**Background**

A small workshop builds uncrewed boats to order for ocean research groups. Its next customer wants a solar-electric surface boat that crosses the Atlantic alone and sends home weather, pictures and position. The route runs west, between 15 and 35 degrees north, in autumn and winter. This is a premium product: coming through matters more than price.

**Goals**

- Cover 4,000 nautical miles at about one knot on sunlight alone, untouched for six months.
- Run drive and electronics on 60 W on average, and go on for three days without sun.
- Work at 24 V, with a 2 kW drive giving 12 N m at the propeller for foul currents.
- Steer at least 35 degrees each way, against 150 N m about the steering axis.
- Right itself from any angle of heel.
- Pump out its bilge at 20 l/min, even with the computer dead.
- Carry two cameras, a transponder, a satellite modem, a rod antenna and a 100 mm dome antenna (both on M16 studs), and a weather station (1 inch, 14 threads per inch) at least 500 mm above the deck.
- Let a person alongside stop the drive and isolate the batteries.

**Constraints**

- Two boats a year.
- At most 4.5 m long, 1.15 m wide, 0.75 m in draught and 250 kg.
- Nothing lifted out in service weighs over 30 kg.
- Seas break aboard at 3 m/s. Salt and tropical sun act throughout.
- Towing and mooring points take 1 kN each.
- If it grounds, the propeller must not strike first.
- The maker is a plastics, wood and metal workshop. It cannot laminate fibre and resin, and its router table is shorter than the boat.

# The design

## What the crossing asks

At 60 W the boat uses 1.44 kWh a day, and three dark days take 4.3 kWh. At 25 degrees north in December the noon sun stands 42 degrees high, to the south. On a westward course that is always to port.

Water breaking aboard at 3 m/s presses with ½ × 1,025 × 3² = 4.6 kPa. This load sizes the shell, its stringers and the mast.

## Main choices

| Question | Taken | Rejected | Why |
|---|---|---|---|
| Where the cells go | One roof sloping 37° to port, and a flat top | A roof to each side | At noon the port slope catches 0.98 of the beam, a flat top 0.67, a starboard slope 0.08 |
| How it steers | The whole drive swivels | Fixed drive and rudder | At one knot a 0.1 m² rudder gives about 14 N; the drive at 40° turns 64% of its thrust sideways |
| Shell | 4.5 mm plastic on frames and stringers | Unframed plastic | A 380 mm wall would need about 15 mm for like stiffness, and the boat would pass 250 kg |
| Energy store | Two batteries, 3.5 kWh and 25 kg each | One of 3.5 kWh, or one of 7 | The first lasts 58 h at 60 W; the second would weigh about 50 kg |
| Righting | Iron fin and bulb | Deck house volume alone | Without a keel the righting arm is estimated to vanish near 120° |

## Sunlight

Three panels on the roof and two on the hatch lids hold 119 cells, about 393 W. Four hours of full sun a day would give 1.57 kWh, 9% above the need before regulator and battery losses. The yield in December at 35 degrees north has to be worked out, and cells added if it is short. Each panel has its own step-up regulator, so shade on one does not pull down the rest.

The roof bends in one direction only, so flat panels follow it. The price is the way home: eastbound, the roof faces away from the sun.

## A shell without laminating

Hull and deck house are formed from ASA. Stringers part the flat faces into strips of about 150 mm. Under 4.6 kPa such a strip bends by some 2 mm at 3.8 MPa. A spruce stringer spanning 320 mm between frames sees 11 MPa at its thinnest.

Formings vary by 0.5%, which is 2.5 mm on a half breadth of 500. So frames and stringers stand 3 mm off the skin in elastic polyurethane, which also has to take up growth in the sun: for 30 degrees, some 3 mm at the ends of the longest stringers.

The hull is formed in two sides, because its bow cannot leave a tool whole. The deck house comes in two lengths to suit the router. Straps, planks and a doubler lap the seams inside.

## Upright, and grounding keel first

The keel reaches 500 mm below the hull. Its foot is 133 mm lower than the drive's skeg. It weighs about 29 kg. With the boat on its side, that weight at no more than 0.5 m gives 142 N m, or about 1 kN in each of the two loaded M10 bolts. Steel sleeves take the bolts' preload past plastic and wood.

The batteries lie 100 mm to port, against the weight of deck house and mast.

## The swivelling drive

A 2,500 N actuator works on a 110 mm tiller. At 40 degrees its lever falls to 78 mm at the worse end, so it gives 196 N m before friction. I count on 175 against the 150 needed. Of its 150 mm stroke, 141 are used. Rated to hold 4,000 N, it keeps the helm without power.

The stock is a 40 mm tube with a 25 mm bore, through which the drive's three cables pass. At the 250 N m peak, the 2.5 mm of wall left under the key sees about 60 MPa in shear. A 300 mm propeller taking 1.63 kW can push 730 N at most. That acts 204 mm below the middle of the lower bush and bends the tube at 28 MPa.

The bushes sit about 250 mm apart in a trunk that ends some 170 mm above the waterline, with two lip seals in its top. Rubber-padded posts stop the tiller at 47 degrees, should the actuator overrun its stroke or come adrift.

The bought drive takes 24 V × 85 A = 2.0 kW and is rated at 12 N m. Acetal and zinc protect its aluminium from the stainless stock.

## Pieces and processes

| Pieces | Material | Process | What it asks of the shape |
|---|---|---|---|
| Hull sides, deck house | ASA | Vacuum forming over raised tools | Leaning walls, 18 mm edges; the tool sizes the inside |
| Stem, wells, camera clamps | PA12 | Nylon powder printing | No tool for a stem that leans back |
| Frames, bulkheads, planks, shelf, cradle | Marine plywood | Routing | Flat parts; inside corners of 4.5 mm or more |
| Stringers, transom posts | Spruce | Routing | 12 mm boards |
| Seam straps | ASA | Laser, hot bending | Even 3 mm thickness |
| Keel | Cast iron | Sand casting, milling | 2° draft on the flange; a flattened bulb that freezes soundly |
| Trunk | Phenolic laminate | Turning | Seats bored from both ends |
| Bushes, thrust washer | Acetal | Turning | The bushes' bores allow for the press fit |
| Stock, collar | Stainless 316 | Turning | Shoulder squares the welded flange |
| Tiller, fork, bridge | Aluminium 6061-T6 | Milling | Outlines from plate or bar |
| Hatch lids and frames | Aluminium 5052-H32 | Laser; lids bent | Finger tabs from the same sheet |

At two boats a year the forming tools are dear. Without a laminating room, they are the price of a curved hull.

## Power, stopping and water

Each battery has a 125 A fuse. One isolator cuts drive and electronics, and leaves regulators and pumps on the batteries. Alone it would leave these live, so a second one cuts the positive leads of both batteries. It stays on at sea, where the pumps need them. A stop button opens the drive's contactor and cuts the actuator's supply. All three sit in wells in the starboard wall, worked from outside with no knob standing proud.

Two automatic pumps, each rated at 30 l/min, have their own fuses and level switches. Their hoses rise to vented loops under the deck, which break any siphon.

The drive's cables make a slack loop above the stock, to take up its turning. Clips keep the sensor leads on the shelf out of the tiller's sweep.

## Building and servicing

1. Join the hull sides round the stem; bond in strap, doubler and planks; bolt on the keel.
2. Build the framing on the bench and set it in.
3. Push trunk and stock up from below, fit the tiller, then screw on the drive.
4. Fit pumps and electrics, then foredeck, stringers and deck house, fore length first.
5. Lower the batteries through the fore hatch and slide each into its pocket.
6. Bond the roof panels, screw down the sensor bridge, close the lids.

Once its cables are freed inside, the drive comes off by four screws from below, with the stock in place. The batteries leave by the fore hatch: its opening is 684 mm long, they are 578.

## Check against the brief

- **Range at one knot on 60 W, six months untouched in salt and sun:** to be tested. Electronics and contactor take about 13 W, which leaves 47 W for drive and steering.
- **Three days without sun:** met from a full charge; at 60 W, 7 kWh lasts 117 h.
- **Drive, 2 kW and 12 N m:** met, with no continuous torque to spare.
- **Steering:** met; 40 degrees each way for 35 asked, 175 N m at full lock for 150.
- **Self-righting:** to be tested. The least arm is estimated at 19 mm, near 120 degrees to port, which is thin. The battery isolator and its leads, about 1.2 kg high in the deck house, take 2 mm of it. The arm has to be worked out again from weighed parts, and the bulb made heavier if it shrinks.
- **Bilge, 20 l/min:** to be tested against the lift of about 0.7 m.
- **Sensors:** met; the weather station's seat is 565 mm above the deck, for 500 asked.
- **Stop from outside:** met; the button sits about 0.44 m above the water.
- **Battery isolation from outside:** met; the second isolator cuts both batteries off from all else. By day the panels can still keep regulators and pumps live, and drive and electronics too unless the first isolator is off, so whoever works on the boat must turn off both. Whether the regulators bear losing the batteries in full sun has to be tested.
- **Two a year:** met, on tools that serve every boat.
- **Workshop:** nothing is laminated. Hull sides are 3.7 m long, longer than the deck house, which is already split for the router. The lengths of router table and forming bed have to be asked, and the sides split too if they don't fit.
- **Length and beam:** met; 4.07 m over the eyes of 4.5 allowed, 1.01 m of 1.15.
- **Draught:** about 0.63 m, to be tested afloat.
- **Mass:** to be weighed. My budget was 190 kg; the groups add up to about 219, because framing and keel are heavy. That is still under 250.
- **Lifts under 30 kg:** met; a battery is 25 kg.
- **Breaking seas:** the deck house's strips (3.8 MPa of about 40, where forming leaves 4.5 mm), stringers (11 of about 40, wet) and mast (some 35 of 240) hold on paper; the hull's skin between frames, the hatch lids and the bonded joints are to be tested. Flat, a 320 mm bay of the hull would bend 20 times as far as those strips, so what its curve saves must be worked out first, and stringers added if needed.
- **1 kN pulls:** to be tested. The backing plates press on the wood at 0.23 MPa.
- **Grounding:** met on a level bottom, by 133 mm.
- **Cost:** not costed.

Ashore the boat needs a cradle, and this need is missed. Standing on its keel alone it would topple onto whoever works beside it, so a cradle that someone pulling at the deck house can't tip must be built before the first keel is bolted on, and one delivered with each boat. Still to be worked out are the width of its feet, where it bears on the hull, and how it leaves room for keel, stock and drive to go in from below. The model doesn't have this cradle.

design.py (build123d, millimetres) builds the pieces and their assembly, and ends with product, the parts list, where each made piece names the folder of its shop programs. Part 1 of 5:

FILE: design.py
"""Mahi Two: a four-metre solar-electric uncrewed boat, steered by swivelling its pod drive.

x runs aft from the stem, y to starboard, z up from the foot of the keel.
"""

import functools
import math

from build123d import *


# ---- Hull and deck house
LENGTH = 4000
WALL = 4.5
EDGE = 18  # radius of every outer edge
GLUE, FILM, LAP_GLUE, BED = 0.17, 0.06, 0.3, 0.1  # least bond lines of seams, of wood on wood and of laps; sealant under fittings
BOND, FOREDECK_BOND, TRANSOM_BOND = 3, 1.5, 3.5  # elastic beds between shell and wood take up the formings' 0.5% and their growth in the sun
COVE = 6  # corners of the framing are eased for the fillet of glue
DECK_JOINT, JOINT_W = -2385, 80  # the router's table takes the deck in two lengths, joined on a strap under the middle panel
BOTTOM_Z, FOREFOOT_X, FOREFOOT_R = 500, 1000, 7000  # flat of the bottom and its rise to the stem
SEAM_Z, SEAM_FALL = 828, 1.3  # the sheer seam at the transom, a lap below the eave, and its fall aft
TOP_Z, TOP_FALL = 1215, 2  # the flat top likewise
NET_X = [500, 1200, 2200, 3100]
NET = [  # hull lines, sheer to keel: x at the stem, depth at stem and transom, half breadths at NET_X and the transom
    (74, 0, 0, (203, 447, 423, 510, 482)),
    (50, 120, 88, (196, 440, 419, 505, 478)),
    (26, 250, 198, (170, 425, 420, 515, 495)),
    (6, 360, 268, (70, 250, 300, 260, 185)),
    (-8, 440, 333, (8, 20, 40, 40, 30))]
TUMBLEHOME, TRANSOM_RAKE, TRANSOM_DRAFT = 1.5, 3, 1.5
ROOF_SLOPE, ROOF_Y, ROOF_CREST, ROOF_KNEE, ROOF_R1, ROOF_R2 = 37.3, -46, -300, -2450, 31000, 5600
CROWN_FROM, CROWN_R = -2350, 7800
FRONT_FOOT, FRONT_SLOPE = 440, 58
STEM_X, STEM_LAP, STEM_LIP = 280, 25, 3  # a stem that leans back can't leave the hull's tool
NOTICE_W, NOTICE_H, NOTICE_T, NOTICE_Y, NOTICE_Z = 520, 320, 0.5, 210, 1025

# ---- Framing
THIN, LIGHT, MEDIUM, THICK, STOUT = 9, 12, 15, 18, 22
BULKHEAD_X, STOCK_X, TILLER_ARM = [600, 2810], 3520, 110
FRAMES = {  # fore face and thickness; the middle shelf frame stands on the actuator's line
    "bow": (915, LIGHT), "shoulder": (1225, LIGHT), "fore": (1535, LIGHT),
    "fore keel": (1855, MEDIUM), "middle keel": (2173, MEDIUM), "aft keel": (2475, MEDIUM),
    "fore shelf": (3090, LIGHT), "middle shelf": (STOCK_X - TILLER_ARM - THICK / 2, THICK), "aft shelf": (3680, LIGHT)}
FRAME_DEEP = {THIN: 85, LIGHT: 75, MEDIUM: 69, THICK: 65}  # a frame's width where stringers notch it, for like strength in each thickness
FRAME_SIDE, FRAME_W, BILGE_SLOPES, RING_R = 55, 50, (22, 34, 46, 58, 72), 30  # its width at the port side and in the bilge; corners of the windows
FLOOR_H, CRADLE_H, GUSSET_Y = 80, 110, 320  # floors in the bow and under the cradle; the frame under the actuator's fork is whole from here outward
STRINGER_T, STRINGER_D, STRINGER_RELIEF = 12, 22, 2  # spruce stringers part the flat faces into strips no wider than 150
STRINGERS = {  # face; ends, from the ring bulkhead; skew across the face and slope along it; places across the face
    "fore wall": ("wall", (-2235, 25), 0, 7, (40, 160)), "upper wall": ("wall", (-2155, 25), 0, 7, (280,)), "aft wall": ("wall", (-20, 1172), 0, 0, (52, 172, 292)),
    "fore roof": ("roof", (-2230, 25), 4, 5, (286, 426)), "upper roof": ("roof", (-2160, 25), 4, 5, (146,)), "aft roof": ("roof", (-20, 1168), 0, 0, (132, 272, 412)),
    "top": ("top", (-345, 80), 0, 0, (135, 295)), "crown": ("top", (-1600, -1250), 0, 0, (228,))}
LAP_W, LAP_T, LAP_BEND, LAP_X = 60, 3, 11, 305  # straps of the shell's own plastic, planks and doubler lap every seam
STRIP_GLUE, STRIP_BOND, STRIP_TIP, STRIP_TAPER = 0.7, 2, 24, 290  # the sheer strips' least bond lines to skin and wood; their fore ends narrow under the eave
STRIP_KNOTS = {"fore": (612, 1050, 1550, 2150, 2814), "aft": (2815, 3400, 3940)}  # each strip is bent in arcs between these stations
DOUBLER_DEEP, DOUBLER_LAP, DOUBLER_WINDOW = 140, 890, (185, -65, 290, 90)  # the doubler spreads the pull of the eyes, and laps the sheer seam
BEAM_W, KNEE_L, KNEE_W, KNEE_R = 60, 135, 25, 60  # the beam stiffens the transom, and its knees take the eyes' pull to the sides
TRANSOM_POST_Y, TRANSOM_POST_D, TRANSOM_POST_H = (-20, 145, 310), 30, 362
BOW_DOUBLER_X, BOW_DOUBLER_W = 285, 110  # under the bow eye, back to the bulkhead
LIMBER_W, LIMBER_H = 36, 20  # openings in the floors
DRAIN_D, DRAIN_RISE = 20, 11  # drains and airs the room over the foredeck
SHELF_X0, SHELF_X1, SHELF_W, SHELF_Z, HOUSING = 2790, 3720, 800, 795, 6
SHELF_TAPER, SHELF_TAIL = (3260, 3490), 290  # it narrows aft, which leaves a hand's way to the bilge
SHELF_WINDOWS = [(2885, 60, 85, 590), (3022, 195, 90, 260), (3172, 195, 100, 260), (3320, 20, 90, 260)]  # middle and size
PLANK_X, PLANK_W, PLANK_END = 1520, 170, 3955
HOG_X, HOG_W = (1835, 2515), 140  # doubles the plank under the three keel frames
BEARER_X, BEARER_W = 2700, 440  # carries the cradle's aft end
TRUNK_PAD, PUMP_PAD_L, PUMP_PAD_W = 170, 160, 130
PILOT, INSIDE_R = 2.8, 4.5  # pilot hole of a 4 mm wood screw; least inside radius

# ---- Keel
KEEL_X, KEEL_FLANGE_L, KEEL_FLANGE_W, KEEL_FLANGE_T, KEEL_DRAFT = 2180, 280, 90, 20, 2
KEEL_BOLTS, KEEL_TAP, KEEL_FILLET = (210, 52), 10, 4
SLEEVE_D, SLEEVE_BORE, SLEEVE_HOLE, KEEL_PLATE, SOCKET_HOLE = 16, 11, 16.5, (60, 120, 5), 26  # the bolts are drawn up on sleeves, not on wood and plastic
FIN_ROOT, FIN_TIP, FIN_SWEEP = (200, 26), (150, 20), 70  # chord and thickness
BULB_L, BULB_D, BULB_W, BULB_X, BULB_NOSE, BULB_END = 460, 76, 126, 130, 160, 10  # flattened, so that it freezes soundly

# ---- Solar panels and hatches
CELL, CELL_CLIP, CELL_T, CELL_PITCH, RIBBON = 125, 12, 0.4, (127, 128), 2
LAMINATE_T, PUCK_D, PUCK_H, PUCK_HOLE, PUCK_OFF = 2, 28, 16, 32, 70  # the junction lies behind the laminate, on the roof between two stringers
PANELS = {  # cells; length, width; shift toward the junction's end; skew; bend radius; place of the junction
    "aft": ((8, 4), (1109, 540), -12, -0.5, ROOF_R1, -535),
    "middle": ((8, 4), (1109, 540), 12, -4, ROOF_R1, 535),
    "fore": ((6, 4), (855, 540), 12, -5, ROOF_R2, 408),
    "aft lid": ((7, 3), (925, 412), 0, 0, None, -235),
    "fore lid": ((5, 2), (660, 270), 0, 0, None, 180)}
PANEL_AT = {"aft": (0.55, 286), "middle": (2.9, 238), "fore": (8.8, 163)}  # degrees along the roof's arc, distance down its slope
HATCHES = {  # centre on the top; length, width fore and aft; screw spacings along and across; the bridge's foot
    "aft": ((-530, 219), (970, 470, 470), (12, 6), 1),
    "fore": ((-1970, 223), (720, 300, 410), (9, 5), 0)}
LID_T, LID_R, GASKET_T, GASKET_GAP, FRAME_T, RIM, SCREW_SEAL_T = 3, 18, 6, 5, 6, 18, 1  # gaskets of 40 Shore are squeezed by a sixth, and are thick enough to follow the lid between its screws
FRAME_BED, DECK_HOLE = 2, 8  # an elastic bed, and wide screw holes in it and the deck, let the deck grow past the aluminium
TAB_Y, TAB_W, TAB_OUT, TAB_L, TAB_ANGLE = 120, 50, 6, 24, 25  # finger tabs of the lids, beside the bridge's feet

# ---- Sensor bridge and mast, placed along and above the flat top
BRIDGE_Y, BRIDGE_LEGS, BRIDGE_W, BRIDGE_H, BRIDGE_T, BRIDGE_R = 235, (-1546, -1093), 80, 40, 8, 3
FOOT_L, FOOT_SCREW, FOOT_PITCH = 55, 32, 44
FOOT_SLOT, FOOT_WASHER = (12, 6), (5.3, 15, 1)  # slots take up where the two hatch frames came to lie
ANTENNA_U, DOME_U, GLAND_U, MAST_U = -1480, -1343, -1238, -1175
STUD_D, STUD_PITCH, STUD_L, LEAD_HOLE, BUNDLE_HOLE = 16, 1.5, 16, 20, 36  # antenna studs and cable holes
GROMMET_WALL, GROMMET_LIP, GROMMET_GRIP = 2.5, 1.5, 0.4
MOUNT_D, MOUNT_H, MOUNT_PCD, RISER_CHAMFER = 54, 30, 38, 1.5
ANTENNA_BASE, ANTENNA_ROD, ANTENNA_CAP = (24, 42), (22, 197), (19, 22)  # diameter, length
DOME_FLANGE_D, DOME_FLANGE_H, DOME_PCD, DOME_D, DOME_BASE_H, DOME_TOP_H = 150, 16, 124, 100, 20, 10
SOCKET_D, SOCKET_H, SOCKET_FLANGE_D, SOCKET_FLANGE_T, SOCKET_PCD, SOCKET_FLOOR = 37, 52, 66, 5, 52, 12
SOCKET_CHAMFER = 0.5  # on the rim of its flange
MAST_D, MAST_WALL, MAST_L, MAST_PLAY = 25, 3, 496, 0.1
ADAPTER_NECK, ADAPTER_BODY, ADAPTER_GRIP = (30, 22), (44, 20), 25  # diameter, length; depth of the mast's seat
ADAPTER_SHOULDER = (34, 8)  # the body tapers to this diameter over this length
SENSOR_THREAD, SENSOR_PITCH, SENSOR_THREAD_L = 25.4, 25.4 / 14, 18  # marine mount, 1 inch 14 TPI
ADAPTER_BORE, RELIEF = 14, (4, 1.5)  # cable way; width and depth of the thread's relief
SENSOR_D, SENSOR_BASE_H, SENSOR_GAP, SENSOR_CAP_H = 70, 33, 8, 46
CAMERAS = [(410, 0), (482, 180)]  # height on the mast, and turn from facing to port
CLAMP_L, CLAMP_TALL, SADDLE_T, EAR_T, CAMERA_SCREWS = 60, 40, 17.5, 9.5, (46, 24)
PEG_PLAY, PEG_D, PEG_L = 0.3, 6, 3  # a peg in the saddle locks into the mast
CAMERA_L, CAMERA_H, CAMERA_T, LENS_D, LENS_L = 56, 34, 18, 22, 8
TIE_HEIGHTS, TIE_ANGLES = (255, 305), (15, 105)
DECK_GLAND_D, DECK_GLAND_H, DECK_GLAND_M, DECK_GLAND_PCD = 46, 10, 32, 18

# ---- Fittings in the shell
EYE_ROD, EYE_SPAN, EYE_OUT, EYE_LEG, EYE_PLATE = 8, 72, 62, 40, (100, 20, 3)
EYE_Y, EYE_Z, BOW_EYE_X, BACKING = 396, 768, 360, (110, 40, 3)
OUTLETS = [(1345, -1, 836), (3800, 1, 945)]  # x, side, z
OUTLET_FLANGE, OUTLET_THREAD, OUTLET_PITCH, OUTLET_SHANK, OUTLET_HOLE = 50, 26.4, 1.814, 24, 27  # G 3/4
OUTLET_WASHER_T, OUTLET_GAP = 2, 1.6  # rubber washers on both faces of the skin, free and squeezed
HOSE_BORE, HOSE_D, HOSE_BEND, BARB_L = 19, 25, 80, 32
PUMP_OUTLET_X, PUMP_OUTLET_Z, PUMP_H = -50, 60, 105
PUMP_AT, LEAK_AT = [(1740, 78, -90), (3850, 0, 0)], [(1645, 72, 0), (3910, 0, 90)]  # x, y, turn; each under a hatch
LOOP_AT = [("fore", 200, 1210), ("aft shelf", -65, 1105)]  # frame, y, z of the vented loops, close under the deck
LOOP_R, LOOP_STAND, LOOP_BORE, LOOP_FEET, LOOP_PAD = 35, 16, 14, [(0, 3), (0, -25)], 50
HOSE_RISE, HOSE_DROP, HOSE_LEAD = (120, 250), 100, 130  # straight runs at the pumps, the loops and the skin fittings
WELL_AT = {"isolator": (3215, 1078), "stop": (3560, 1070), "vent": (3830, 1064), "battery isolator": (2955, 1084)}  # x, z on the starboard wall, between two stringers
WELL_D, WELL_DEEP, WELL_WALL, WELL_TAPER, WELL_FLANGE = 80, 45, 4, 3, (110, 3)  # nothing in a well stands out of the wall
STOP_M, STOP_DEEP, STOP_STROKE, WELL_M, NECK_H = 22, 47, 5, 40, 10  # threads of the stop button, and of isolator and vent

# ---- Steering
STEER, STOP_ANGLE = 40, 47  # the actuator's end switches open at 42 and 44 degrees, before the pads are met
STOCK_D, STOCK_BORE, STOCK_L, STOCK_CHAMFER, WELD_ROOM = 40, 25, 422, 1.5, 6
SPIGOT_D, SPIGOT_OUT, SPIGOT_FLAT, SPIGOT_RELIEF = 35, 3.5, 1.5, (3, 0.5)  # the shoulder squares the flange, and the flat clocks it to the key
STOCK_GLAND_M, STOCK_GLAND_L, STOCK_TAP = 32, 11, (12, 30.5, 16)  # depth of thread, core diameter and depth
FLANGE_L, FLANGE_W, FLANGE_T, FLANGE_R, FLANGE_GAP, POD_BOLTS = 130, 166, 12, 15, 8, (96, 136)  # the screws go in from below, clear of the pod's barrel
SHIM_T, SHIM_BORE, POD_HOLE, COLLET = 4, 48, 20, (30, 3)  # plate and sleeves keep the aluminium pod off the stainless steel
POD_WASHER, SPACER_PLAY = (10.5, 30, 2.5), 0.1  # the screws are drawn up on steel spacers, which dowel the pod too
TRUNK_D, TRUNK_BORE, TRUNK_L, SEAT_PLAY = 70, 44, 307, 0.2
TRUNK_FLANGE, TRUNK_BED, TRUNK_HOLE = (110, 5), 2, 76  # the flange is bedded on the outside of the skin, and the bed fills the hole round the trunk
BUSH_D, BUSH_PRESS, BUSH_BORE, BUSH_L, BUSH_FLANGE_D, BUSH_FLANGE_T = 48, 0.08, 40.3, 40, 66, 7.5  # pressing in closes the bore to 0.2 of play
SEAL_D, SEAL_W, SEAL_SEAT = 52, 7, 14.5  # DIN 3760, 40 x 52 x 7
O_RING = (SPIGOT_D, 5)  # on the spigot and inside the plate, whose thickness sets its squeeze
WASHER_D, WASHER_BORE, WASHER_T, COLLAR_D, COLLAR_BORE, COLLAR_T = 66, 40.5, 4, 62, 40.05, 14
SET_SCREW_ANGLES = (0, 90)
TILLER_W, TILLER_H, TILLER_HUB_W, TILLER_HUB_L, TILLER_NECK, TILLER_R = 28, 45, 80, 32, 55, 10
SPLIT, CAP_T, TAIL_L, TAIL_W, CAP_SCREW_Y, CAP_TAP = 1, 26, 135, 16, 29, 22
FORK_PLAY, FORK_END, PIN_D, PIN_PLAY, E_CLIP = 0.6, 74, 10, 0.05, (8, 16, 1)  # DIN 6799: groove, outside, thickness
KEY_W, KEY_H, KEY_L, KEY_SUNK, KEY_HUB = 12, 8, 40, 5, 3.3  # DIN 6885
FORK_W, FORK_NOSE, FORK_THROAT, FORK_SEAT, FORK_L, FORK_R = 36, 14, 20, 28, 76, 6.5  # its cheeks straddle the frame
FORK_SLOT, FORK_BOLT_Y, FORK_BOLT_PITCH, FORK_HOLE = THICK + 0.1, 60, 25, 8.5
POST_D, POST_H, POST_R, POST_FOOT, POST_TAP, PAD_D, PAD_H = 20, 56, 120, (58, 8), 18, 30, 32
ACTUATOR_RET, ACTUATOR_STROKE, ACTUATOR_LUG, ACTUATOR_ROD, ACTUATOR_TUBE = 320, 150, 28, 25, 38
ACTUATOR_MOTOR, ACTUATOR_OFF, ACTUATOR_CAN, ACTUATOR_GEAR, ACTUATOR_LOW = 46, 46, 92, 45, 20
RING_D, RING_T, RING_HUB, RING_TALL, RING_GAP, RING_RISE = 81.5, 10, 56, 18, 0.7, 2  # the gap outlasts the stock's play
READER_L, READER_DEEP, READER_PITCH, READER_SCREW, READER_SLOT = 35, 25, 28, 17, 2
BRACKET_T, BRACKET_R, BRACKET_W, BRACKET_TIP, BRACKET_LEG, BRACKET_TOE, BRACKET_SCREWS = 3, 4, 44, 45, 82, 122, (107, 24)

# ---- Pod drive; stations along the propeller shaft are measured aft of the stock
POD_DROP, POD_D, POD_BORE, POD_NOSE, POD_JOINT, POD_TAPER, POD_TAIL, POD_TAIL_D = 192, 116, 104, -135, -60, 140, 200, 70
STRUT, POD_PAD_T, SKEG_ROOT, SKEG_TIP, SKEG_DEEP = (170, 42), 18, (190, 14), (80, 6), 175  # the keel reaches deeper, and grounds first
ANODE_D, ANODE_T, ANODE_SEAT, ANODE_Y, ANODE_TAP = 40, 15, 8, 63, 14  # under the pod's pad
NOSE_M, NOSE_L, NOSE_SEAT, NOSE_RING = 106, 18, (108, 7), (103, 3)  # the nose screws in behind an O-ring
MODULE, SUN_TEETH, RING_TEETH, BACKLASH, GEAR_AT, GEAR_W, PLANET_PIN = 1, 30, 90, 0.12, 35, 16, 8
PLATE_AT, PLATE_T, CONTROLLER_AT, CARRIER_D, CARRIER_T = (14, 56), 12, -30, 76, 6
MOTOR_AT, MOTOR_L, ROTOR_D, AIR_GAP, SLOTS, SHAFT_D, SHAFT_BODY = 76, 60, 60, 0.6, 12, 17, 20
FRONT_BEARING, ROTOR_BEARING, THRUST_BEARING, POD_SEAL = (17, 35, 10), (35, 47, 7), (17, 40, 17.5), (17, 30, 7)  # a rotor bearing passes over the sun
ROTOR_SHOULDER, BORE_CLIP, SHAFT_CLIP = 39, (34, 42.5, 1.75), (16.2, 21, 1)  # DIN 472 and DIN 471 rings hold the thrust bearing: bore, outside, thickness
ROTOR_BEARING_AT, THRUST_AT, POD_SEAL_AT, BULKHEAD_AT = (60, 147), 160, 182, 146
PROP_D, PROP_PITCH, HUB_AT, HUB_L, HUB_END_D, DRIVE_PIN, DRIVE_PIN_AT, SHAFT_THREAD_L = 300, 250, 202, 56, 44, (5, 32), 8, 26
BLADE = [(16, 40, 12, 0), (50, 52, 9, 0), (85, 66, 6, 2), (115, 60, 4, 7), (138, 38, 2.6, 13), (148, 12, 1.5, 18)]  # radius, chord, thickness, skew

# ---- Batteries and electrics
BATTERY_L, BATTERY_W, BATTERY_CASE_H, BATTERY_H, BATTERY_PITCH, BATTERY_MID = 578, 219, 234, 254, 618, 2180  # clear of the fore frame, where the bilge is narrow
GRIP, GRIP_DROP, SLING_HOOK, SLING_LOOP = (25, 110, 35), 45, 18, (120, 45)  # recess in each end, and the lifting sling that hooks into it
BATTERY_Y = -100  # to port, against the weight of deck house, lids and mast, so that the boat floats upright
POST_X, POST_Y, POST_BOSS, LUG_T, LUG_L, LUG_AXIS = 120, 52, 6, 3, 38, 7
POCKET_PLAY, CRADLE_POCKET, LEAD_IN, CRADLE_RIM, CRADLE_TONGUE, CRADLE_WINDOW = (3, 2), 9, 3, 26, -120, (450, 140)
APRON_X, APRON_Y, APRON_WINDOW, APRON_WINDOWS = 1800, 180, (105, 95), (1945, 2085, 2255, 2395, 2560, 2700)  # a battery is set down here, plumb under the hatch, and slid to its pocket
LANDING, FENCE_H, SHOULDER_SLOPE = (2070, 122), 50, 25  # where it is set down; the fence leads it along, and leans on shoulders of the keel frames
STRAP_W, STRAP_T, STRAP_Y, STRAP_SLOT, STRAP_WAY, BUCKLE = 25, 1.2, 80, (10, 30), 2.5, (45, 25, 12)
FOOT_T, FOOT_OUT, SOCKET_DEEP, TERMINAL_Z = 4, 8, 6, 20  # screw lugs and cable entries of the bought units
REGULATOR, ISOLATOR, FUSE_BLOCK, CONTACTOR, LEAK_SWITCH = (110, 60, 30), (70, 70, 50), (200, 70, 40), (60, 50, 55), (30, 20, 30)
BAR_W, BAR_T, FUSE, FUSE_PITCH, FUSE_GRIP = (35, 15), 3, (5, 19, 12), 15, 0.04  # bars and blade fuses of the fuse block
REGULATOR_Y, REGULATOR_PITCH, POWER_Y, FUSE_BLOCK_X, CONTACTOR_AT, FEED_Y, ISOLATOR_PITCH = -320, 75, -110, 3060, (3330, -200), 15, 34
BOX_AT, BOX_L, BOX_W, BOX_H, BOX_LID_H, BOX_WALL, BOX_POST, BOX_BOSS = (3100, 195), 280, 340, 90, 20, 4, 12, 9
PLATE_L, PLATE_W, BOX_PLATE_T, PLATE_SCREWS = 240, 290, 4, (220, 270)
BOARD_X, BOARD_L, BOARD_W, BOARD_T, BOARD_R, STANDOFF_H, COMPUTER_LEAD_Y = 65, 90, 210, 1.6, 3, 10, 25
BOARD_HOLES = [(-39, y) for y in (-100, 0, 100)] + [(22, y) for y in (-100, -50, 0, 50, 100)]
ENTRY_PITCH, ENTRY_Z, ENTRIES, RADIO_X, RADIO_L = 25, 28.5, 8, -55, 80
RADIOS = {"transponder": (-110, 60, 28), "computer": (0, 100, 40), "modem": (110, 50, 24)}  # y, width, height
HEAVY, LEAD, SIGNAL, COAX, THIN_COAX, CAMERA_LEAD, BEND = 11, 6, 4.5, 5, 3.5, 6.5, 3.6  # cable diameters; bend radius in diameters
CLIP, CLIP_BASE, CLIP_WAY, CLIP_Z, PUMP_LEAD_Y = (8, 18, 10), (14, 2), 4, 820, -310  # clips for two leads on the keel frames, and for the aft pump's lead on the sills beside the shelf
LEAK_CLIP_AT, READER_CLIP_X, READER_CLIP_Y = [(3375, 235), (3700, 130)], 3378, (100, -120)  # clips on the shelf keep two sensors' leads out of the tiller's sweep

UP, DOWN = (Align.CENTER, Align.CENTER, Align.MIN), (Align.CENTER, Align.CENTER, Align.MAX)


def sin(angle):
    return math.sin(math.radians(angle))


def cos(angle):
    return math.cos(math.radians(angle))


def tan(angle):
    return math.tan(math.radians(angle))


def corners(length, width):
    return [(x * length / 2, y * width / 2) for x in (-1, 1) for y in (-1, 1)]


def round_about(diameter, count, start=0):
    return [(diameter / 2 * cos(start + 360 * k / count), diameter / 2 * sin(start + 360 * k / count)) for k in range(count)]


# ---- Frames and places that follow from the sizes
SEAM = Location((LENGTH, 0, SEAM_Z), (0, SEAM_FALL, 0))
TOP = Location((LENGTH, 0, TOP_Z), (0, TOP_FALL, 0))
TOP_ON_SEAM = SEAM.inverse() * TOP
ROOF = Plane((ROOF_CREST, ROOF_Y, 0), x_dir=(1, 0, 0), z_dir=(0, -cos(ROOF_SLOPE), -sin(ROOF_SLOPE)))
KNEE_ANGLE = math.degrees(math.asin((ROOF_CREST - ROOF_KNEE) / ROOF_R1))
FLIP = Rot(180, 0, 0)
LINING = WALL + BED
JOINT_FOOT = LAP_W / 2 + 1
BILGE_Z = BOTTOM_Z + LINING
PLANK_Z = BOTTOM_Z + WALL + BOND + MEDIUM
LAP_R = FOREFOOT_R + EDGE - LINING
LAP_ANGLE = math.degrees(math.asin((FOREFOOT_X - LAP_X) / LAP_R))
SILL_Z = SHELF_Z - MEDIUM + HOUSING
HOG_Z = PLANK_Z + STOUT
CRADLE_Z = BOTTOM_Z + CRADLE_H
BATTERY_Z = CRADLE_Z + THICK - CRADLE_POCKET
BATTERY_X = [BATTERY_MID - BATTERY_PITCH / 2, BATTERY_MID + BATTERY_PITCH / 2]
POCKET_L, POCKET_W = BATTERY_L + 2 * POCKET_PLAY[0], BATTERY_W + 2 * POCKET_PLAY[1]
FENCE_Y = BATTERY_Y - POCKET_W / 2
KEEL_BOLT_SPOTS = [(KEEL_X + x, y) for x, y in corners(*KEEL_BOLTS)]
KEEL_FRAMES, SHELF_FRAMES = ([name for name in FRAMES if name.endswith(kind)] for kind in ("keel", "shelf"))
STATIONS = {"collision": (BULKHEAD_X[0], THIN), "ring": (BULKHEAD_X[1], THIN), **FRAMES}
FACES = {"wall": 0, "top": 90, "roof": 90 + ROOF_SLOPE}  # the way that each flat face of the deck house looks, in a frame's plane
BRIDGE = TOP * Pos(0, BRIDGE_Y, 0)
FOOT_SCREWS = [[(leg + way * FOOT_SCREW, BRIDGE_Y + y * FOOT_PITCH / 2) for y in (-1, 1)] for leg, way in zip(BRIDGE_LEGS, (-1, 1))]
MOUNT_BOLTS, DOME_BOLTS, SOCKET_BOLTS = round_about(MOUNT_PCD, 4, 45), round_about(DOME_PCD, 2), round_about(SOCKET_PCD, 4, 45)
MAST_TOP = BRIDGE_H + SOCKET_FLOOR + MAST_L
ADAPTER_H = ADAPTER_NECK[1] + ADAPTER_BODY[1]
SENSOR_AT = MAST_TOP - ADAPTER_GRIP + ADAPTER_H
GLAND_WAYS = list(zip(round_about(DECK_GLAND_PCD, 6), (SIGNAL, CAMERA_LEAD, THIN_COAX, THIN_COAX, COAX, CAMERA_LEAD)))
TRUNK_Z = BOTTOM_Z - TRUNK_BED - TRUNK_FLANGE[1]
FLANGE_Z = TRUNK_Z - FLANGE_GAP - FLANGE_T
STOCK_Z = FLANGE_Z - SPIGOT_OUT
SPIGOT_L = FLANGE_T + SPIGOT_OUT
PAD_Z = FLANGE_Z - SHIM_T
SPACER_L = SHIM_T + POD_PAD_T + COLLET[1]
TRUNK_TOP = TRUNK_Z + TRUNK_L
TILLER_Z = TRUNK_TOP + WASHER_T + COLLAR_T
ACTUATOR_Z = TILLER_Z + TILLER_H / 2
ACTUATOR_SPAN = ACTUATOR_RET + ACTUATOR_STROKE / 2
RING_Z = TILLER_Z + TILLER_H + RING_RISE
READER_Z = RING_Z + RING_TALL - RING_T
READER_FACE = RING_D / 2 + RING_GAP
POST_ANGLE = STOP_ANGLE + math.degrees(math.asin((TAIL_W + PAD_D) / 2 / POST_R))
POD_Z = BOTTOM_Z - POD_DROP
PLANET_TEETH = (RING_TEETH - SUN_TEETH) // 2
PLANETS = round_about((SUN_TEETH + PLANET_TEETH) * MODULE, 3)
STOCK_WAYS = [((0, -6.2), HEAVY), ((0, 6.2), HEAVY), ((-8.5, 0), SIGNAL)]
ENTRY_Y = [(k - (ENTRIES - 1) / 2) * ENTRY_PITCH for k in range(ENTRIES)]
AERIAL_Y = [*[RADIOS["transponder"][0] + side * ENTRY_PITCH / 2 for side in (-1, 1)], -ENTRY_PITCH, 0, ENTRY_PITCH, RADIOS["modem"][0]]
BOX_PLATE_Z = BOX_BOSS + BOX_PLATE_T

BOX = Pos(*BOX_AT, SHELF_Z)
FORK = Pos(STOCK_X - TILLER_ARM, ACTUATOR_SPAN, TILLER_Z)
FORK_BOLTS = [(FORK_BOLT_Y, (TILLER_H + way * FORK_BOLT_PITCH) / 2) for way in (-1, 1)]
BRACKET = Pos(STOCK_X, 0, SHELF_Z) * Rot(0, 0, -90)
POSTS = [Pos(STOCK_X + POST_R * cos(POST_ANGLE), y * POST_R * sin(POST_ANGLE), SHELF_Z) for y in (-1, 1)]
REGULATORS = [Pos(FUSE_BLOCK_X + k * REGULATOR_PITCH, REGULATOR_Y, SHELF_Z) * Rot(0, 0, 90) for k in range(-2, 3)]
FUSE_BLOCK_PLACE = Pos(FUSE_BLOCK_X, POWER_Y, SHELF_Z)
CONTACTOR_PLACE = Pos(*CONTACTOR_AT, SHELF_Z)
PUMPS, LEAKS = ([Pos(x, y, PLANK_Z) * Rot(0, 0, turn) for x, y, turn in spots] for spots in (PUMP_AT, LEAK_AT))
LEAK_CLIPS = [Pos(x, y, SHELF_Z) for x, y in LEAK_CLIP_AT]
READER_CLIPS = [Pos(READER_CLIP_X, y, SHELF_Z) * Rot(0, 0, -90) for y in READER_CLIP_Y]
PUMP_CLIPS = [Pos(FRAMES[name][0] + FRAMES[name][1] / 2, PUMP_LEAD_Y, SILL_Z) for name in SHELF_FRAMES[1:]]
LOOPS = [Plane.YZ.offset(sum(FRAMES[name])).location * Pos(y, z) for name, y, z in LOOP_AT]
BOX_FEET = corners(BOX_L + 2 * FOOT_OUT, BOX_W - 40)
FUSE_WAYS = [Pos((k - 3.5) * FUSE_PITCH, 0, FUSE_BLOCK[2]) for k in range(8)]
PUMP_FEET = [(0, -43), (0, 43)]


def feet(size):
    return [(x * (size[0] / 2 + FOOT_OUT), 0) for x in (-1, 1)]


SHELF_SCREWS = [place * Pos(*foot, FOOT_T) for place, spots in [*[(p, feet(REGULATOR)) for p in REGULATORS],
                (FUSE_BLOCK_PLACE, feet(FUSE_BLOCK)), (CONTACTOR_PLACE, feet(CONTACTOR)), (BOX, BOX_FEET)] for foot in spots]
BRACKET_FEET = [(BRACKET_SCREWS[0], y * BRACKET_SCREWS[1] / 2) for y in (-1, 1)]
PAD_SCREWS = [[pump * Pos(*foot, FOOT_T) for foot in PUMP_FEET] + [leak * Pos(*foot, FOOT_T) for foot in feet(LEAK_SWITCH)] for pump, leak in zip(PUMPS, LEAKS)]
RADIO_SCREWS = [(RADIO_X + x, y) for y, _, _ in RADIOS.values() for x, _ in feet((RADIO_L,))]
STANDOFFS = [(BOARD_X + x, y) for x, y in BOARD_HOLES]


def half(*points):
    """Half the section of a round piece, as (radius, height)."""
    with BuildSketch(Plane.XZ) as profile:
        Polygon(*points, align=None)
    return profile.sketch


def hexagon(across, z=0):
    with BuildSketch(Plane.XY.offset(z)) as profile:
        RegularPolygon(across / 2, 6, major_radius=False)
    return profile.sketch


def foil(chord, thickness, x, z):
    """A streamlined section, centred at x and lying at height z, with a blunt trailing edge."""
    nose, tail, land = x - chord / 2, x + chord / 2, thickness / 12
    with BuildSketch(Plane.XY.offset(z)) as profile:
        with BuildLine():
            for side in (-1, 1):
                Bezier((nose, 0), (nose, side * 0.55 * thickness), (nose + 0.5 * chord, side * 0.75 * thickness), (tail, side * land))
            Line((tail, -land), (tail, land))
        make_face()
    return profile.sketch


def bent_strip(path, thickness, radius):
    """The edge of a strip that is bent along the middle line `path`."""
    with BuildSketch(Plane.XZ) as profile:
        with BuildLine():
            FilletPolyline(*path, radius=radius + thickness / 2)
        trace(line_width=thickness)
    return profile.sketch


# ---- The shell, built in the frame of the sheer seam

def net_row(stem, fore, aft, breadths):
    stern = LENGTH - EDGE - aft * tan(TRANSOM_DRAFT)
    return [(x - LENGTH, y, -fore + (fore - aft) * (x - stem) / (stern - stem)) for x, y in zip([stem, *NET_X, stern], [0, *breadths])]


def faired(rows):
    """The solid between two mirrored Bezier sides, closed flat above, below and aft."""
    faces = [Face.make_bezier_surface([[(x, side * y, z) for x, y, z in row] for row in rows]) for side in (-1, 1)]
    for end in (rows[0], rows[-1], [row[-1] for row in rows]):
        port, starboard = (Edge.make_bezier(*[(x, side * y, z) for x, y, z in end]) for side in (-1, 1))
        ties = [Edge.make_line(port @ t, starboard @ t) for t in (0, 1) if (port @ t - starboard @ t).length > 1e-6]
        faces.append(Face(Wire([port, starboard, *ties])))
    return Solid(Shell(faces)).fix()


@functools.cache
def hull_core():
    """The hull with sharp edges, one edge radius inside its skin."""
    with BuildSketch(Plane.XZ) as profile:
        with BuildLine():
            bottom = Line((LENGTH + 100, BOTTOM_Z + EDGE), (FOREFOOT_X, BOTTOM_Z + EDGE))
            forefoot = JernArc(bottom @ 1, (-1, 0), FOREFOOT_R, -9)
            Polyline(forefoot @ 1, ((forefoot @ 1).X, TOP_Z), (LENGTH + 100, TOP_Z), bottom @ 0)
        make_face()
    with BuildPart() as core:
        add(faired([net_row(*row) for row in NET]))
        extrude(SEAM.inverse() * profile.sketch, 700, both=True, mode=Mode.INTERSECT)
    return core.part.solid()


def on_roof(angle, rise=0):
    """A point of the roof's two arcs, `angle` ahead of their crest."""
    knee = Vector(-sin(KNEE_ANGLE), cos(KNEE_ANGLE)) * (ROOF_R1 - ROOF_R2) * (angle > KNEE_ANGLE)
    return Vector(0, -ROOF_R1) + knee + Vector(-sin(angle), cos(angle)) * ((ROOF_R2 if angle > KNEE_ANGLE else ROOF_R1) + rise)


@functools.cache
def deck_core():
    """The deck house with sharp edges: the sheer's plan under the sloping roof, the crowned top and the front."""
    def plan(z):
        stem, *sides, stern = net_row(*NET[0])
        rake, lean = z * tan(TRANSOM_RAKE), z * tan(TUMBLEHOME)
        return [(stem[0] + rake, 0, z), *[(x, y - lean, z) for x, y, _ in sides], (stern[0] - rake, stern[1] - lean, z)]

    with BuildSketch() as roof:
        with BuildLine():
            aft = ThreePointArc(*[on_roof(angle, -EDGE) for angle in (-1, 0, KNEE_ANGLE)])
            fore = ThreePointArc(*[on_roof(angle, -EDGE) for angle in (KNEE_ANGLE, 10, 20)])
            Polyline(fore @ 1, ((fore @ 1).X, -1500), ((aft @ 0).X, -1500), aft @ 0)
        make_face()
    with BuildSketch(Plane.XZ) as crown:
        with BuildLine():
            flat = Line((100, -EDGE), (CROWN_FROM, -EDGE))
            arc = JernArc(flat @ 1, (-1, 0), CROWN_R - EDGE, 13)
            Polyline(arc @ 1, ((arc @ 1).X, -700), (100, -700), flat @ 0)
        make_face()
    with BuildPart() as core:
        add(faired([plan(-40), plan(500)]))
        extrude(TOP_ON_SEAM * (ROOF * roof.sketch), 1500, both=True, mode=Mode.INTERSECT)
        extrude(TOP_ON_SEAM * crown.sketch, 700, both=True, mode=Mode.INTERSECT)
        split(bisect_by=Plane((FRONT_FOOT - LENGTH, 0, 0), z_dir=(sin(FRONT_SLOPE), 0, -cos(FRONT_SLOPE))).offset(EDGE))
    return core.part.solid()


@functools.cache
def skin(core, inset=0):
    """The outside of hull or deck, or the same shape `inset` further in."""
    with BuildPart() as body:
        add(core())
        offset(amount=EDGE - inset, kind=Kind.ARC)
    return body.part.solid()


@functools.cache
def room(core):
    """The space inside hull or deck that the framing and its beds may take."""
    with BuildPart() as body:
        add(skin(core, WALL + FILM))
        split(bisect_by=Plane.XY, keep=Keep.BOTTOM if core is hull_core else Keep.TOP)
    return body.part.solid()


@functools.cache
def on_skin(core, start, way, x_dir=(0, 0, 1)):
    """The frame, with z outward, where a line from `start` inside the boat leaves its skin."""
    hits = (SEAM * skin(core)).find_intersection_points(Axis(start, way))
    point, normal = max(hits, key=lambda hit: hit[0].dot(Vector(way)))
    return Plane(point, x_dir=Vector(x_dir) - normal * normal.dot(Vector(x_dir)), z_dir=normal).location


def outlet_places():
    return [on_skin(core, (x, 0, z), (0, side, 0)) for core, (x, side, z) in zip((hull_core, deck_core), OUTLETS)]


def eye_places():
    transom = [on_skin(hull_core, (STOCK_X, side * EYE_Y, EYE_Z), (1, 0, 0)) for side in (-1, 1)]
    return [*transom, SEAM * Pos(BOW_EYE_X - LENGTH, 0, 0)]  # the bow eye lies in line with a tow


def well_place(name):
    x, z = WELL_AT[name]
    return on_skin(deck_core, (x, BRIDGE_Y, z), (0, 1, 0))


def well_floor(name):
    return well_place(name) * Pos(0, 0, -WELL_DEEP)


def panel_place(name):
    if name not in PANEL_AT:
        return hatch_place(name.split()[0]) * Pos(0, 0, GASKET_GAP + LID_T)
    angle, down = PANEL_AT[name]
    return TOP * ROOF.location * Plane(on_roof(angle) + Vector(0, 0, down), x_dir=(cos(angle), sin(angle), 0), z_dir=(-sin(angle), cos(angle), 0)).location


def junction(name):
    """The junction's frame on the back of a panel."""
    _, _, _, skew, radius, x = PANELS[name]
    if not radius:
        return Pos(x, 0, 0)
    return Pos(0, x * sin(skew) + PUCK_OFF, -radius) * Rot(0, math.degrees(math.asin(x * cos(skew) / radius)), 0) * Pos(0, 0, radius)


def hatch_place(name):
    return TOP * Pos(*HATCHES[name][0], 0)


def hatch_corners(name, inset):
    """The fore and the aft corner to starboard, `inset` inside the lid's edge."""
    length, fore, aft = HATCHES[name][1]
    return [Vector(x, (fore + aft) / 4 + (aft - fore) / 2 * x / length - inset) for x in (inset - length / 2, length / 2 - inset)]


def hatch_outline(name, inset=0, radius=LID_R):
    side = [(corner.X, corner.Y) for corner in hatch_corners(name, inset)]
    with BuildSketch() as outline:
        Polygon(*[(x, -y) for x, y in side], *reversed(side), align=None)
        fillet(outline.vertices(), radius)
    return outline.sketch


def hatch_opening(name):
    return hatch_outline(name, RIM, RIM / 2)


def hatch_screws(name):
    along, across = HATCHES[name][2]
    fore, aft = hatch_corners(name, RIM / 2)
    side = [fore + (aft - fore) * k / along for k in range(1, along)] + hatch_corners(name, RIM / 2 + (LID_R - RIM / 2) * (1 - cos(45)))
    ends = [(end.X, end.Y * (2 * k / across - 1)) for end in (fore, aft) for k in range(1, across)]
    return [(spot.X, way * spot.Y) for way in (-1, 1) for spot in side] + ends


def hull_holes(side):
    """Each hole in one side of the hull: its frame on the outside, and its diameter."""
    bottom = [(Pos(*spot, BOTTOM_Z) * FLIP, SLEEVE_HOLE) for spot in KEEL_BOLT_SPOTS] + [(Pos(STOCK_X, 0, BOTTOM_Z) * FLIP, TRUNK_HOLE)]
    eyes = [(eye * Pos(x * EYE_SPAN / 2, 0, 0), EYE_ROD + 1) for eye in eye_places()[:2] for x in (-1, 1)]
    return [(SEAM.inverse() * place, d) for place, d in bottom + eyes + [(outlet_places()[0], OUTLET_HOLE)] if side * place.position.Y > -1]


def deck_holes(end):
    holes = [(TOP * Pos(*spot, 0), DECK_HOLE) for foot in FOOT_SCREWS for spot in foot]
    holes += [(hatch_place(name) * Pos(*spot, 0), DECK_HOLE) for name in HATCHES for spot in hatch_screws(name)]
    holes += [(panel_place(name) * junction(name), PUCK_HOLE) for name in PANEL_AT]
    holes += [(BRIDGE * Pos(GLAND_U, 0, 0), DECK_GLAND_M + 0.5), (outlet_places()[1], OUTLET_HOLE), *[(well_place(name), WELL_D + 2 * WELL_WALL + 1) for name in WELL_AT]]
    holes = [(SEAM.inverse() * place, d) for place, d in holes]
    return [(place, d) for place, d in holes if (place.position.X > DECK_JOINT) == (end == "aft")]


def drills(holes):
    return [place * Pos(0, 0, -2 * WALL) * Solid.make_cylinder(d / 2, 3 * WALL) for place, d in holes]


def hull_side(side):
    # A hull with this bow can't leave its tool whole: two sides meet on the centreline
    with BuildPart() as hull:
        add(skin(hull_core))
        add(skin(hull_core, WALL), mode=Mode.SUBTRACT)
        split(bisect_by=Plane.XY, keep=Keep.BOTTOM)
        split(bisect_by=Plane.YZ.offset(STEM_X + GLUE - LENGTH))
        split(bisect_by=Plane((0, side * GLUE / 2, 0), z_dir=(0, side, 0)))
        add(drills(hull_holes(side)), mode=Mode.SUBTRACT)
    return hull.part


def make_port_hull():
    return hull_side(-1)


def make_starboard_hull():
    return hull_side(1)


def make_deck(end):
    way = 1 if end == "aft" else -1
    with BuildPart() as deck:
        add(skin(deck_core))
        add(skin(deck_core, WALL), mode=Mode.SUBTRACT)
        split(bisect_by=Plane.XY.offset(GLUE))
        split(bisect_by=Plane((DECK_JOINT + way * GLUE / 2, 0, 0), z_dir=(way, 0, 0)))
        if end == "aft":
            for name in HATCHES:
                extrude(SEAM.inverse() * hatch_place(name) * hatch_opening(name), 2 * WALL, both=True, mode=Mode.SUBTRACT)
        add(drills(deck_holes(end)), mode=Mode.SUBTRACT)
    return deck.part


def make_stem():
    with BuildPart() as lip:  # laps inside the hull, up to the foredeck
        add(skin(hull_core, WALL + LAP_GLUE))
        split(bisect_by=Plane.YZ.offset(STEM_X + STEM_LAP - LENGTH), keep=Keep.BOTTOM)
        split(bisect_by=Plane.XY.offset(-THIN - GLUE), keep=Keep.BOTTOM)
    with BuildPart() as stem:
        add(skin(hull_core))
        split(bisect_by=Plane.YZ.offset(STEM_X - LENGTH), keep=Keep.BOTTOM)
        split(bisect_by=Plane.XY, keep=Keep.BOTTOM)
        extrude(foredeck_plan(), THIN, dir=(0, 0, -1), mode=Mode.SUBTRACT)  # ledge for the foredeck
        add(lip.part)
        add(skin(hull_core, WALL + LAP_GLUE + STEM_LIP), mode=Mode.SUBTRACT)
    return stem.part


def make_notice():
    with BuildPart() as notice:
        with BuildSketch():
            RectangleRounded(NOTICE_H, NOTICE_W, 3)
        extrude(amount=NOTICE_T)
    return notice.part


# ---- Straps that lap the seams, bent hot from the shell's own plastic

def half_breadth(core, x, z):
    """To the nearer side of the room, in the frame of the seam."""
    return min(abs(point.Y) for point, _ in room(core).find_intersection_points(Axis((x, 0, z), (0, 1, 0))))


def along_seam(x):
    return (x - LENGTH) / cos(SEAM_FALL)


def seam_height(x):
    return SEAM_Z + (LENGTH - x) * tan(SEAM_FALL)


def transom_face(core):
    return room(core).faces().filter_by(GeomType.PLANE).sort_by(Axis.X)[-1]


def forefoot_strap(low, high, width):
    """Follows the hull's inside from the stem's lip to the keel plank."""
    with BuildPart() as strap:
        with BuildSketch(Plane.XZ):
            with BuildLine():
                flats = [Line((PLANK_X - GLUE, BILGE_Z + z), (FOREFOOT_X, BILGE_Z + z)) for z in (low, high)]
                arcs = [JernArc(flat @ 1, (-1, 0), LAP_R - z, -LAP_ANGLE) for flat, z in zip(flats, (low, high))]
                Line(flats[0] @ 0, flats[1] @ 0)
                Line(arcs[0] @ 1, arcs[1] @ 1)
            make_face()
        extrude(amount=width / 2, both=True)
    return strap.part


def make_forefoot_strap():
    return forefoot_strap(0, LAP_T, LAP_W)


@functools.cache
def strip_bends(end):
    """The outer face of a starboard sheer strip, as corners and their radii. The aft one goes on round the quarter."""
    def spot(x):
        return Vector(x, half_breadth(hull_core, x, -LAP_W / 2) - STRIP_GLUE)

    tangents = [Axis(spot(x), spot(x + 1) - spot(x - 1)) for x in map(along_seam, STRIP_KNOTS[end])]
    points, radii = [tangents[0].position], []
    for before, after in zip(tangents, tangents[1:]):
        points.append(before.intersect(Plane(after.position, z_dir=after.direction.cross(Vector(0, 0, 1)))))
        leg = min((points[-1] - tangent.position).length for tangent in (before, after)) - 2 * LAP_T
        radii.append(10 * math.floor(leg / tan(before.angle_between(after) / 2) / 10))
    if end == "fore":
        return [*points, tangents[-1].position], radii
    stern = Plane(transom_face(deck_core)).intersect(Axis((0, 0, LAP_W / 2), (1, 0, 0))).X - STRIP_GLUE
    return [*points, tangents[-1].intersect(Plane.YZ.offset(stern)), Vector(stern, DOUBLER_LAP / 2 + STRIP_BOND)], [*radii, LAP_BEND + LAP_T]


def sheer_band(end, thickness, side):
    """A band along one side of a strip's outer face."""
    points, radii = strip_bends(end)
    tip, middle = points[0].X, points[0].X + STRIP_TAPER
    with BuildPart() as band:
        with BuildSketch():
            with BuildLine():
                FilletPolyline(*points, radius=radii)
                offset(amount=thickness, side=side)
            make_face()
        extrude(amount=LAP_W / 2, both=True)
        if end == "fore":
            for way in (-1, 1):
                split(bisect_by=Plane((tip, 0, way * STRIP_TIP / 2), z_dir=((LAP_W - STRIP_TIP) / 2, 0, way * (tip - middle))))
    return band.part


@functools.cache
def make_sheer_strip(end):
    """Laps hull and deck house by ten times its thickness; turned over, it is the port one."""
    return sheer_band(end, LAP_T, Side.RIGHT)


def strip_inside(x):
    """The half breadth between the sheer strips, in the frame of the seam."""
    return min(point.Y for end in STRIP_KNOTS for point, _ in make_sheer_strip(end).find_intersection_points(Axis((x, 0, 0), (0, 1, 0))))


@functools.cache
def make_seam_bed():
    """The adhesive between the flat strips and the skins, which fall back above and below the seam."""
    bands = [Rot(turn, 0, 0) * sheer_band(end, 2 * LAP_T, Side.LEFT) for end in STRIP_KNOTS for turn in (0, 180)]
    with BuildPart() as bed:
        add([band & room(core) for band in bands for core in (hull_core, deck_core)])
        Box(2 * LENGTH, LENGTH, GLUE, align=UP, mode=Mode.SUBTRACT)
    return bed.part


def joint_faces():
    """The outer planes of the deck joint's strap, in the frame of the seam: port skirt, roof, top, starboard wall."""
    rays = [(0, LAP_W / 2, (0, -1, 0)), (-BRIDGE_Y / 2, 0, (0, 0, 1)), (BRIDGE_Y, 0, (0, 0, 1)), (0, (TOP_Z - SEAM_Z) / 2, (0, 1, 0))]
    places = [on_skin(deck_core, tuple((SEAM * Pos(DECK_JOINT, y, z)).position), way, (1, 0, 0)) for y, z, way in rays]
    return [Plane(SEAM.inverse() * place).offset(-WALL - GLUE) for place in places]


def make_joint_strap():
    """Laps the joint of the deck house from one sheer strip to the other."""
    with BuildPart() as strap:
        for inset, mode in ((0, Mode.ADD), (LAP_T, Mode.SUBTRACT)):
            with BuildPart(mode=mode) as block:
                with Locations((DECK_JOINT, 0, 0)):
                    Box(2 * JOINT_W, LENGTH, LENGTH, align=UP)
                for face in joint_faces():
                    split(bisect_by=face.offset(-inset), keep=Keep.BOTTOM)
                fillet([edge for edge in block.edges() if abs((edge % 0).X) > 0.9 and edge.center().Z > 1], LAP_BEND + LAP_T - inset)
        with Locations((DECK_JOINT, 0, JOINT_FOOT)):
            Box(JOINT_W, LENGTH, LENGTH, align=UP, mode=Mode.INTERSECT)
    return strap.part


# ---- Stringers, routed from spruce boards

@functools.cache
def stringer_places(name):
    """Each at the ring bulkhead, with x along the stringer and y outward."""
    face, _, skew, slope, spots = STRINGERS[name]
    x = along_seam(BULKHEAD_X[1])
    if face == "wall":
        rake = tan(TRANSOM_RAKE) * name.startswith("aft")
        places = [SEAM * Pos(x - z * rake, half_breadth(hull_core, x, -GLUE) - z * tan(TUMBLEHOME), z) for z in spots]
    elif face == "roof":
        places = [TOP * ROOF.location * Pos(x - ROOF_CREST, 0, down) for down in spots]
    else:
        places = [TOP * Pos(x, y, 0) * Rot(90, 0, 0) for y in spots]
    return [place * Rot(0, -skew, 0) * Rot(0, 0, slope) for place in places]

@functools.cache
def over_stringer(name, k, x):
    """The inside of the deck house over the nearer edge of a stringer, in the stringer's frame."""
    frame = Plane(SEAM.inverse() * stringer_places(name)[k])
    rays = [Axis(frame.from_local_coords((x, 0, side * STRINGER_T / 2)), frame.y_dir) for side in (-1, 1)]
    return Vector(x, min(max(frame.to_local_coords(point).Y for point, _ in room(deck_core).find_intersection_points(ray)) for ray in rays))


def stringer_band(name, k, near, far, relief):
    """A band from `near` to `far` under the skin, cut down to `relief` where the deck joint's strap crosses it."""
    start, end = STRINGERS[name][1]
    steps = math.ceil((end - start) / 100)
    line = [over_stringer(name, k, start + (end - start) * n / steps) for n in range(steps + 1)]
    outer, inner = ([point - Vector(0, depth) for point in line] for depth in (near, far))
    frame = Plane(SEAM.inverse() * stringer_places(name)[k])
    joint = [(Plane.YZ.offset(DECK_JOINT).intersect(Axis(frame.from_local_coords(point), frame.x_dir)) - frame.origin).dot(frame.x_dir) for point in line]
    with BuildSketch() as band:
        with BuildLine():
            Spline(*outer)
            Spline(*inner)
            Line(outer[0], inner[0])
            Line(outer[-1], inner[-1])
        make_face()
        middle = min(zip(joint, line), key=lambda pair: abs(pair[0] - pair[1].X))[0]
        if start < middle < end:
            half_width = JOINT_W / 2 + STRINGER_T
            corners_ = [(-half_width - STRINGER_T, -1), (-half_width, relief), (half_width, relief), (half_width + STRINGER_T, -1)]
            Polygon(*[over_stringer(name, k, middle + x) - Vector(0, depth) for x, depth in corners_], align=None, mode=Mode.SUBTRACT)
    return band.sketch


@functools.cache
def stringer_plan(name):
    return stringer_band(name, 0, BOND, BOND + STRINGER_D, BOND + STRINGER_RELIEF)


@functools.cache
def make_stringer(name):
    with BuildPart() as stringer:
        extrude(stringer_plan(name), STRINGER_T / 2, both=True)
    return stringer.part


@functools.cache
def stringer_seats(frame):
    """The stringers that cross a frame: name, copy, and the box of the crossing, with y outward."""
    x, thickness = STATIONS[frame]
    slab = Pos(x, -LENGTH / 2, 0) * Solid.make_box(thickness, LENGTH, LENGTH)
    crossings = [(name, k, (place * make_stringer(name)) & slab) for name in STRINGERS for k, place in enumerate(stringer_places(name))]
    return [(name, k, (Rot(-FACES[STRINGERS[name][0]], 0, 0) * part).bounding_box()) for name, k, part in crossings if part]


def mortise(width):
    """Open toward x, and undercut at its floor, where the cutter would leave round corners."""
    with BuildSketch() as cut:
        Rectangle(2 * STRINGER_D, width, align=(Align.MIN, Align.CENTER))
        with Locations((INSIDE_R, 0)):
            SlotCenterToCenter(width, 2 * INSIDE_R, rotation=90)
    return cut.sketch


def stringer_notches(frame):
    """Two stringers that lap at a frame share a notch."""
    notches = []
    for face, angle in FACES.items():
        seats = []
        for box in sorted((box for name, _, box in stringer_seats(frame) if STRINGERS[name][0] == face), key=lambda box: box.min.Z):
            seats.append(box.add(seats.pop()) if seats and box.min.Z - seats[-1].max.Z < STRINGER_T else box)
        notches += [Rot(0, 0, angle) * Pos(box.min.Y - FILM, box.center().Z) * mortise(box.size.Z + SEAT_PLAY) for box in seats]
    return notches


@functools.cache
def make_stringer_bed():
    with BuildPart() as bed:
        for name in STRINGERS:
            for k, place in enumerate(stringer_places(name)):
                plan = stringer_band(name, k, FILM / 2, STRINGER_D / 2, LAP_GLUE + LAP_T) - stringer_plan(name)
                add(place * extrude(plan, STRINGER_T / 2, both=True, mode=Mode.PRIVATE))
        for place in transom_post_places():
            add(place * extrude(post_band(BED, BOND), STRINGER_T / 2, both=True, mode=Mode.PRIVATE))
    return bed.part


# ---- Framing, routed from flat sheet

@functools.cache
def section(x, cores):
    plane = Plane.YZ.offset(x)
    with BuildSketch() as cut:
        for core in cores:
            add([plane.to_local_coords(face) for face in ((SEAM * room(core)) & Face.make_rect(LENGTH, LENGTH, plane)).faces()])
    return cut.face()


@functools.cache
def station(x, thickness, bond=BOND, cores=(hull_core, deck_core)):
    """The outline of a sheet that stands across the room from x aft, a bond line inside it, laid flat, with its corners eased."""
    fore, aft = section(x, cores), section(x + thickness, cores).outer_wire()
    middle = fore.center()

    def inside(edge, t):
        point, normal = edge @ t, (edge % t).cross(Vector(0, 0, 1))
        other = aft.closest_points(point)[0]
        return (other if (other - point).dot(point - middle) < 0 else point) + normal * math.copysign(bond, normal.dot(middle - point))

    def bearing(point):
        return math.atan2(point.Y - middle.Y, point.X - middle.X)

    sides = []
    for edge in sorted((edge for edge in fore.edges() if edge.length > 1.5 * EDGE), key=lambda edge: bearing(edge @ 0.5)):
        ease, steps = COVE / edge.length, 1 if edge.geom_type == GeomType.LINE or edge.length < LAP_W else 20
        points = [inside(edge, ease + (1 - 2 * ease) * k / steps) for k in range(steps + 1)]
        sides.append(points if (points[0] - middle).cross(points[-1] - middle).Z > 0 else points[::-1])
    with BuildSketch() as outline:
        with BuildLine():
            for side, following in zip(sides, sides[1:] + sides[:1]):
                (Spline if len(side) > 2 else Line)(*side)
                Line(side[-1], following[0])
        make_face()
    return outline.sketch


def reach(outline, angle):
    """How far an outline reaches toward `angle`."""
    return (Rot(0, 0, -angle) * outline).bounding_box().max.X


def notch(width, top):
    """A notch in a frame's foot, on the centreline."""
    with BuildSketch() as cut:
        with Locations((0, top)):
            RectangleRounded(width, FLOOR_H, INSIDE_R, align=(Align.CENTER, Align.MAX))
    return cut.sketch


def strap_ways():
    """Shallow notches under the cradle."""
    with BuildSketch() as cuts:
        with Locations(*[(BATTERY_Y + side * STRAP_Y, CRADLE_Z - STRAP_WAY) for side in (-1, 1)]):
            RectangleRounded(sum(STRAP_SLOT), STRAP_W, INSIDE_R, align=(Align.CENTER, Align.MIN))
    return cuts.sketch


@functools.cache
def window_limits(name):
    """How far a frame's window reaches toward each angle."""
    x, thickness = STATIONS[name]
    widths = {**dict.fromkeys(FACES.values(), FRAME_DEEP[thickness]), 180: FRAME_SIDE, **{270 + side * slope: FRAME_W for side in (-1, 1) for slope in BILGE_SLOPES}}
    limits = {angle: reach(station(x, thickness), angle) - width for angle, width in widths.items()}
    limits[270] = -(SILL_Z if x >= BULKHEAD_X[1] else CRADLE_Z if x > PLANK_X else BOTTOM_Z + FLOOR_H)
    if name in KEEL_FRAMES:  # a shoulder behind the fence
        limits[270 - SHOULDER_SLOPE] = (THIN - FENCE_Y) * sin(SHOULDER_SLOPE) - (CRADLE_Z + FENCE_H) * cos(SHOULDER_SLOPE)
    limits[0] = {"ring": SHELF_W / 2 + INSIDE_R, "middle shelf": ACTUATOR_SPAN + FORK_SEAT}.get(name, limits[0])  # the shelf's edge, the fork's seat
    return limits


def opening(limits):
    """Straight sides with round corners."""
    with BuildSketch() as cut:
        Rectangle(LENGTH, LENGTH)
        for angle, limit in limits.items():
            way = Vector(cos(angle), sin(angle))
            split(bisect_by=Plane(way * (limit - RING_R), z_dir=-way))
        offset(amount=RING_R)
    return cut.sketch


def bays(name):
    """The two openings under the shelf, with a pillar between them."""
    limits = window_limits(name) | {90: SILL_Z - FRAME_W, 270: -PLANK_Z - FRAME_W}
    gusset = {0: GUSSET_Y} if name == "middle shelf" else {}
    return [opening(limits | {0: -FRAME_W / 2}), opening(limits | {180: -FRAME_W / 2} | gusset)]


def frame_window(name):
    """The room that a frame leaves free."""
    with BuildSketch() as window:
        add(opening(window_limits(name)))
        for frame, y, z in LOOP_AT:
            if frame == name:  # a pad for the vented loop
                with Locations((y, z - LOOP_PAD)):
                    RectangleRounded(LOOP_PAD, TOP_Z, 12, align=(Align.CENTER, Align.MIN), mode=Mode.SUBTRACT)
                fillet([v for v in window.vertices() if abs(abs(v.X - y) - LOOP_PAD / 2) < 0.01 and v.Y > z - LOOP_PAD + 13], 2 * INSIDE_R)
    return window.sketch


@functools.cache
def frame_cuts(name):
    """What is cut out of a frame and of its bed. Under a hatch the ring is open, and the lid closes it."""
    x, thickness = STATIONS[name]
    top = reach(station(x, thickness), 90)
    with BuildSketch() as cuts:
        add(stringer_notches(name))
        if name == "collision":
            add(notch(LAP_W + 2 * INSIDE_R, station(x, thickness).bounding_box().min.Y + 2))
            return cuts.sketch
        add(frame_window(name))
        for (u, y), (length, fore, aft), _, _ in HATCHES.values():
            along = (x - LENGTH - u) / length
            if abs(along) < 0.5:
                port = y - (fore + aft) / 4 - (aft - fore) / 2 * along + RIM
                with Locations((port, top)):
                    Rectangle(window_limits(name)[0] - port, 2 * FRAME_DEEP[thickness], align=(Align.MIN, Align.MAX))
                with Locations((0, top - 2 * FRAME_T)):
                    Rectangle(LENGTH, FRAME_DEEP[thickness], align=(Align.CENTER, Align.MIN))
        if name in ("ring", "fore shelf"):
            with Locations((0, SILL_Z)):
                RectangleRounded(SHELF_W + 2 * INSIDE_R, 2 * THICK, INSIDE_R, align=(Align.CENTER, Align.MIN))
        if name in SHELF_FRAMES:
            add(notch(LAP_W + 2 * LIMBER_W, PLANK_Z))
            add(bays(name))
        elif PLANK_X < x < BULKHEAD_X[1]:
            add(notch(PLANK_W + 2 * LIMBER_W, PLANK_Z))
        elif x < PLANK_X:
            add(notch(LAP_W + LIMBER_W, BILGE_Z + LIMBER_H))
        if name in KEEL_FRAMES:
            add(notch(HOG_W + 10, HOG_Z))
            with Locations((FENCE_Y - THIN - FILM, CRADLE_Z)):
                RectangleRounded(-FENCE_Y, 2 * FENCE_H, INSIDE_R, align=Align.MIN)
            if abs(x - BATTERY_MID) > CRADLE_RIM:
                add(strap_ways())
    return cuts.sketch


def beside_strips(name, gap, low, high):
    """Outboard of both sheer strips' inner faces, from `low` to `high` about the seam."""
    x, thickness = STATIONS[name]
    with BuildSketch() as cut:
        with Locations((0, seam_height(x + thickness / 2) + low)):
            with GridLocations(2 * (min(strip_inside(along_seam(face)) for face in (x - 1, x + thickness + 1)) - gap) + FRAME_SIDE, 0, 2, 1):
                RectangleRounded(FRAME_SIDE, high - low, INSIDE_R if gap > BED else BED, align=(Align.CENTER, Align.MIN))
    return cut.sketch
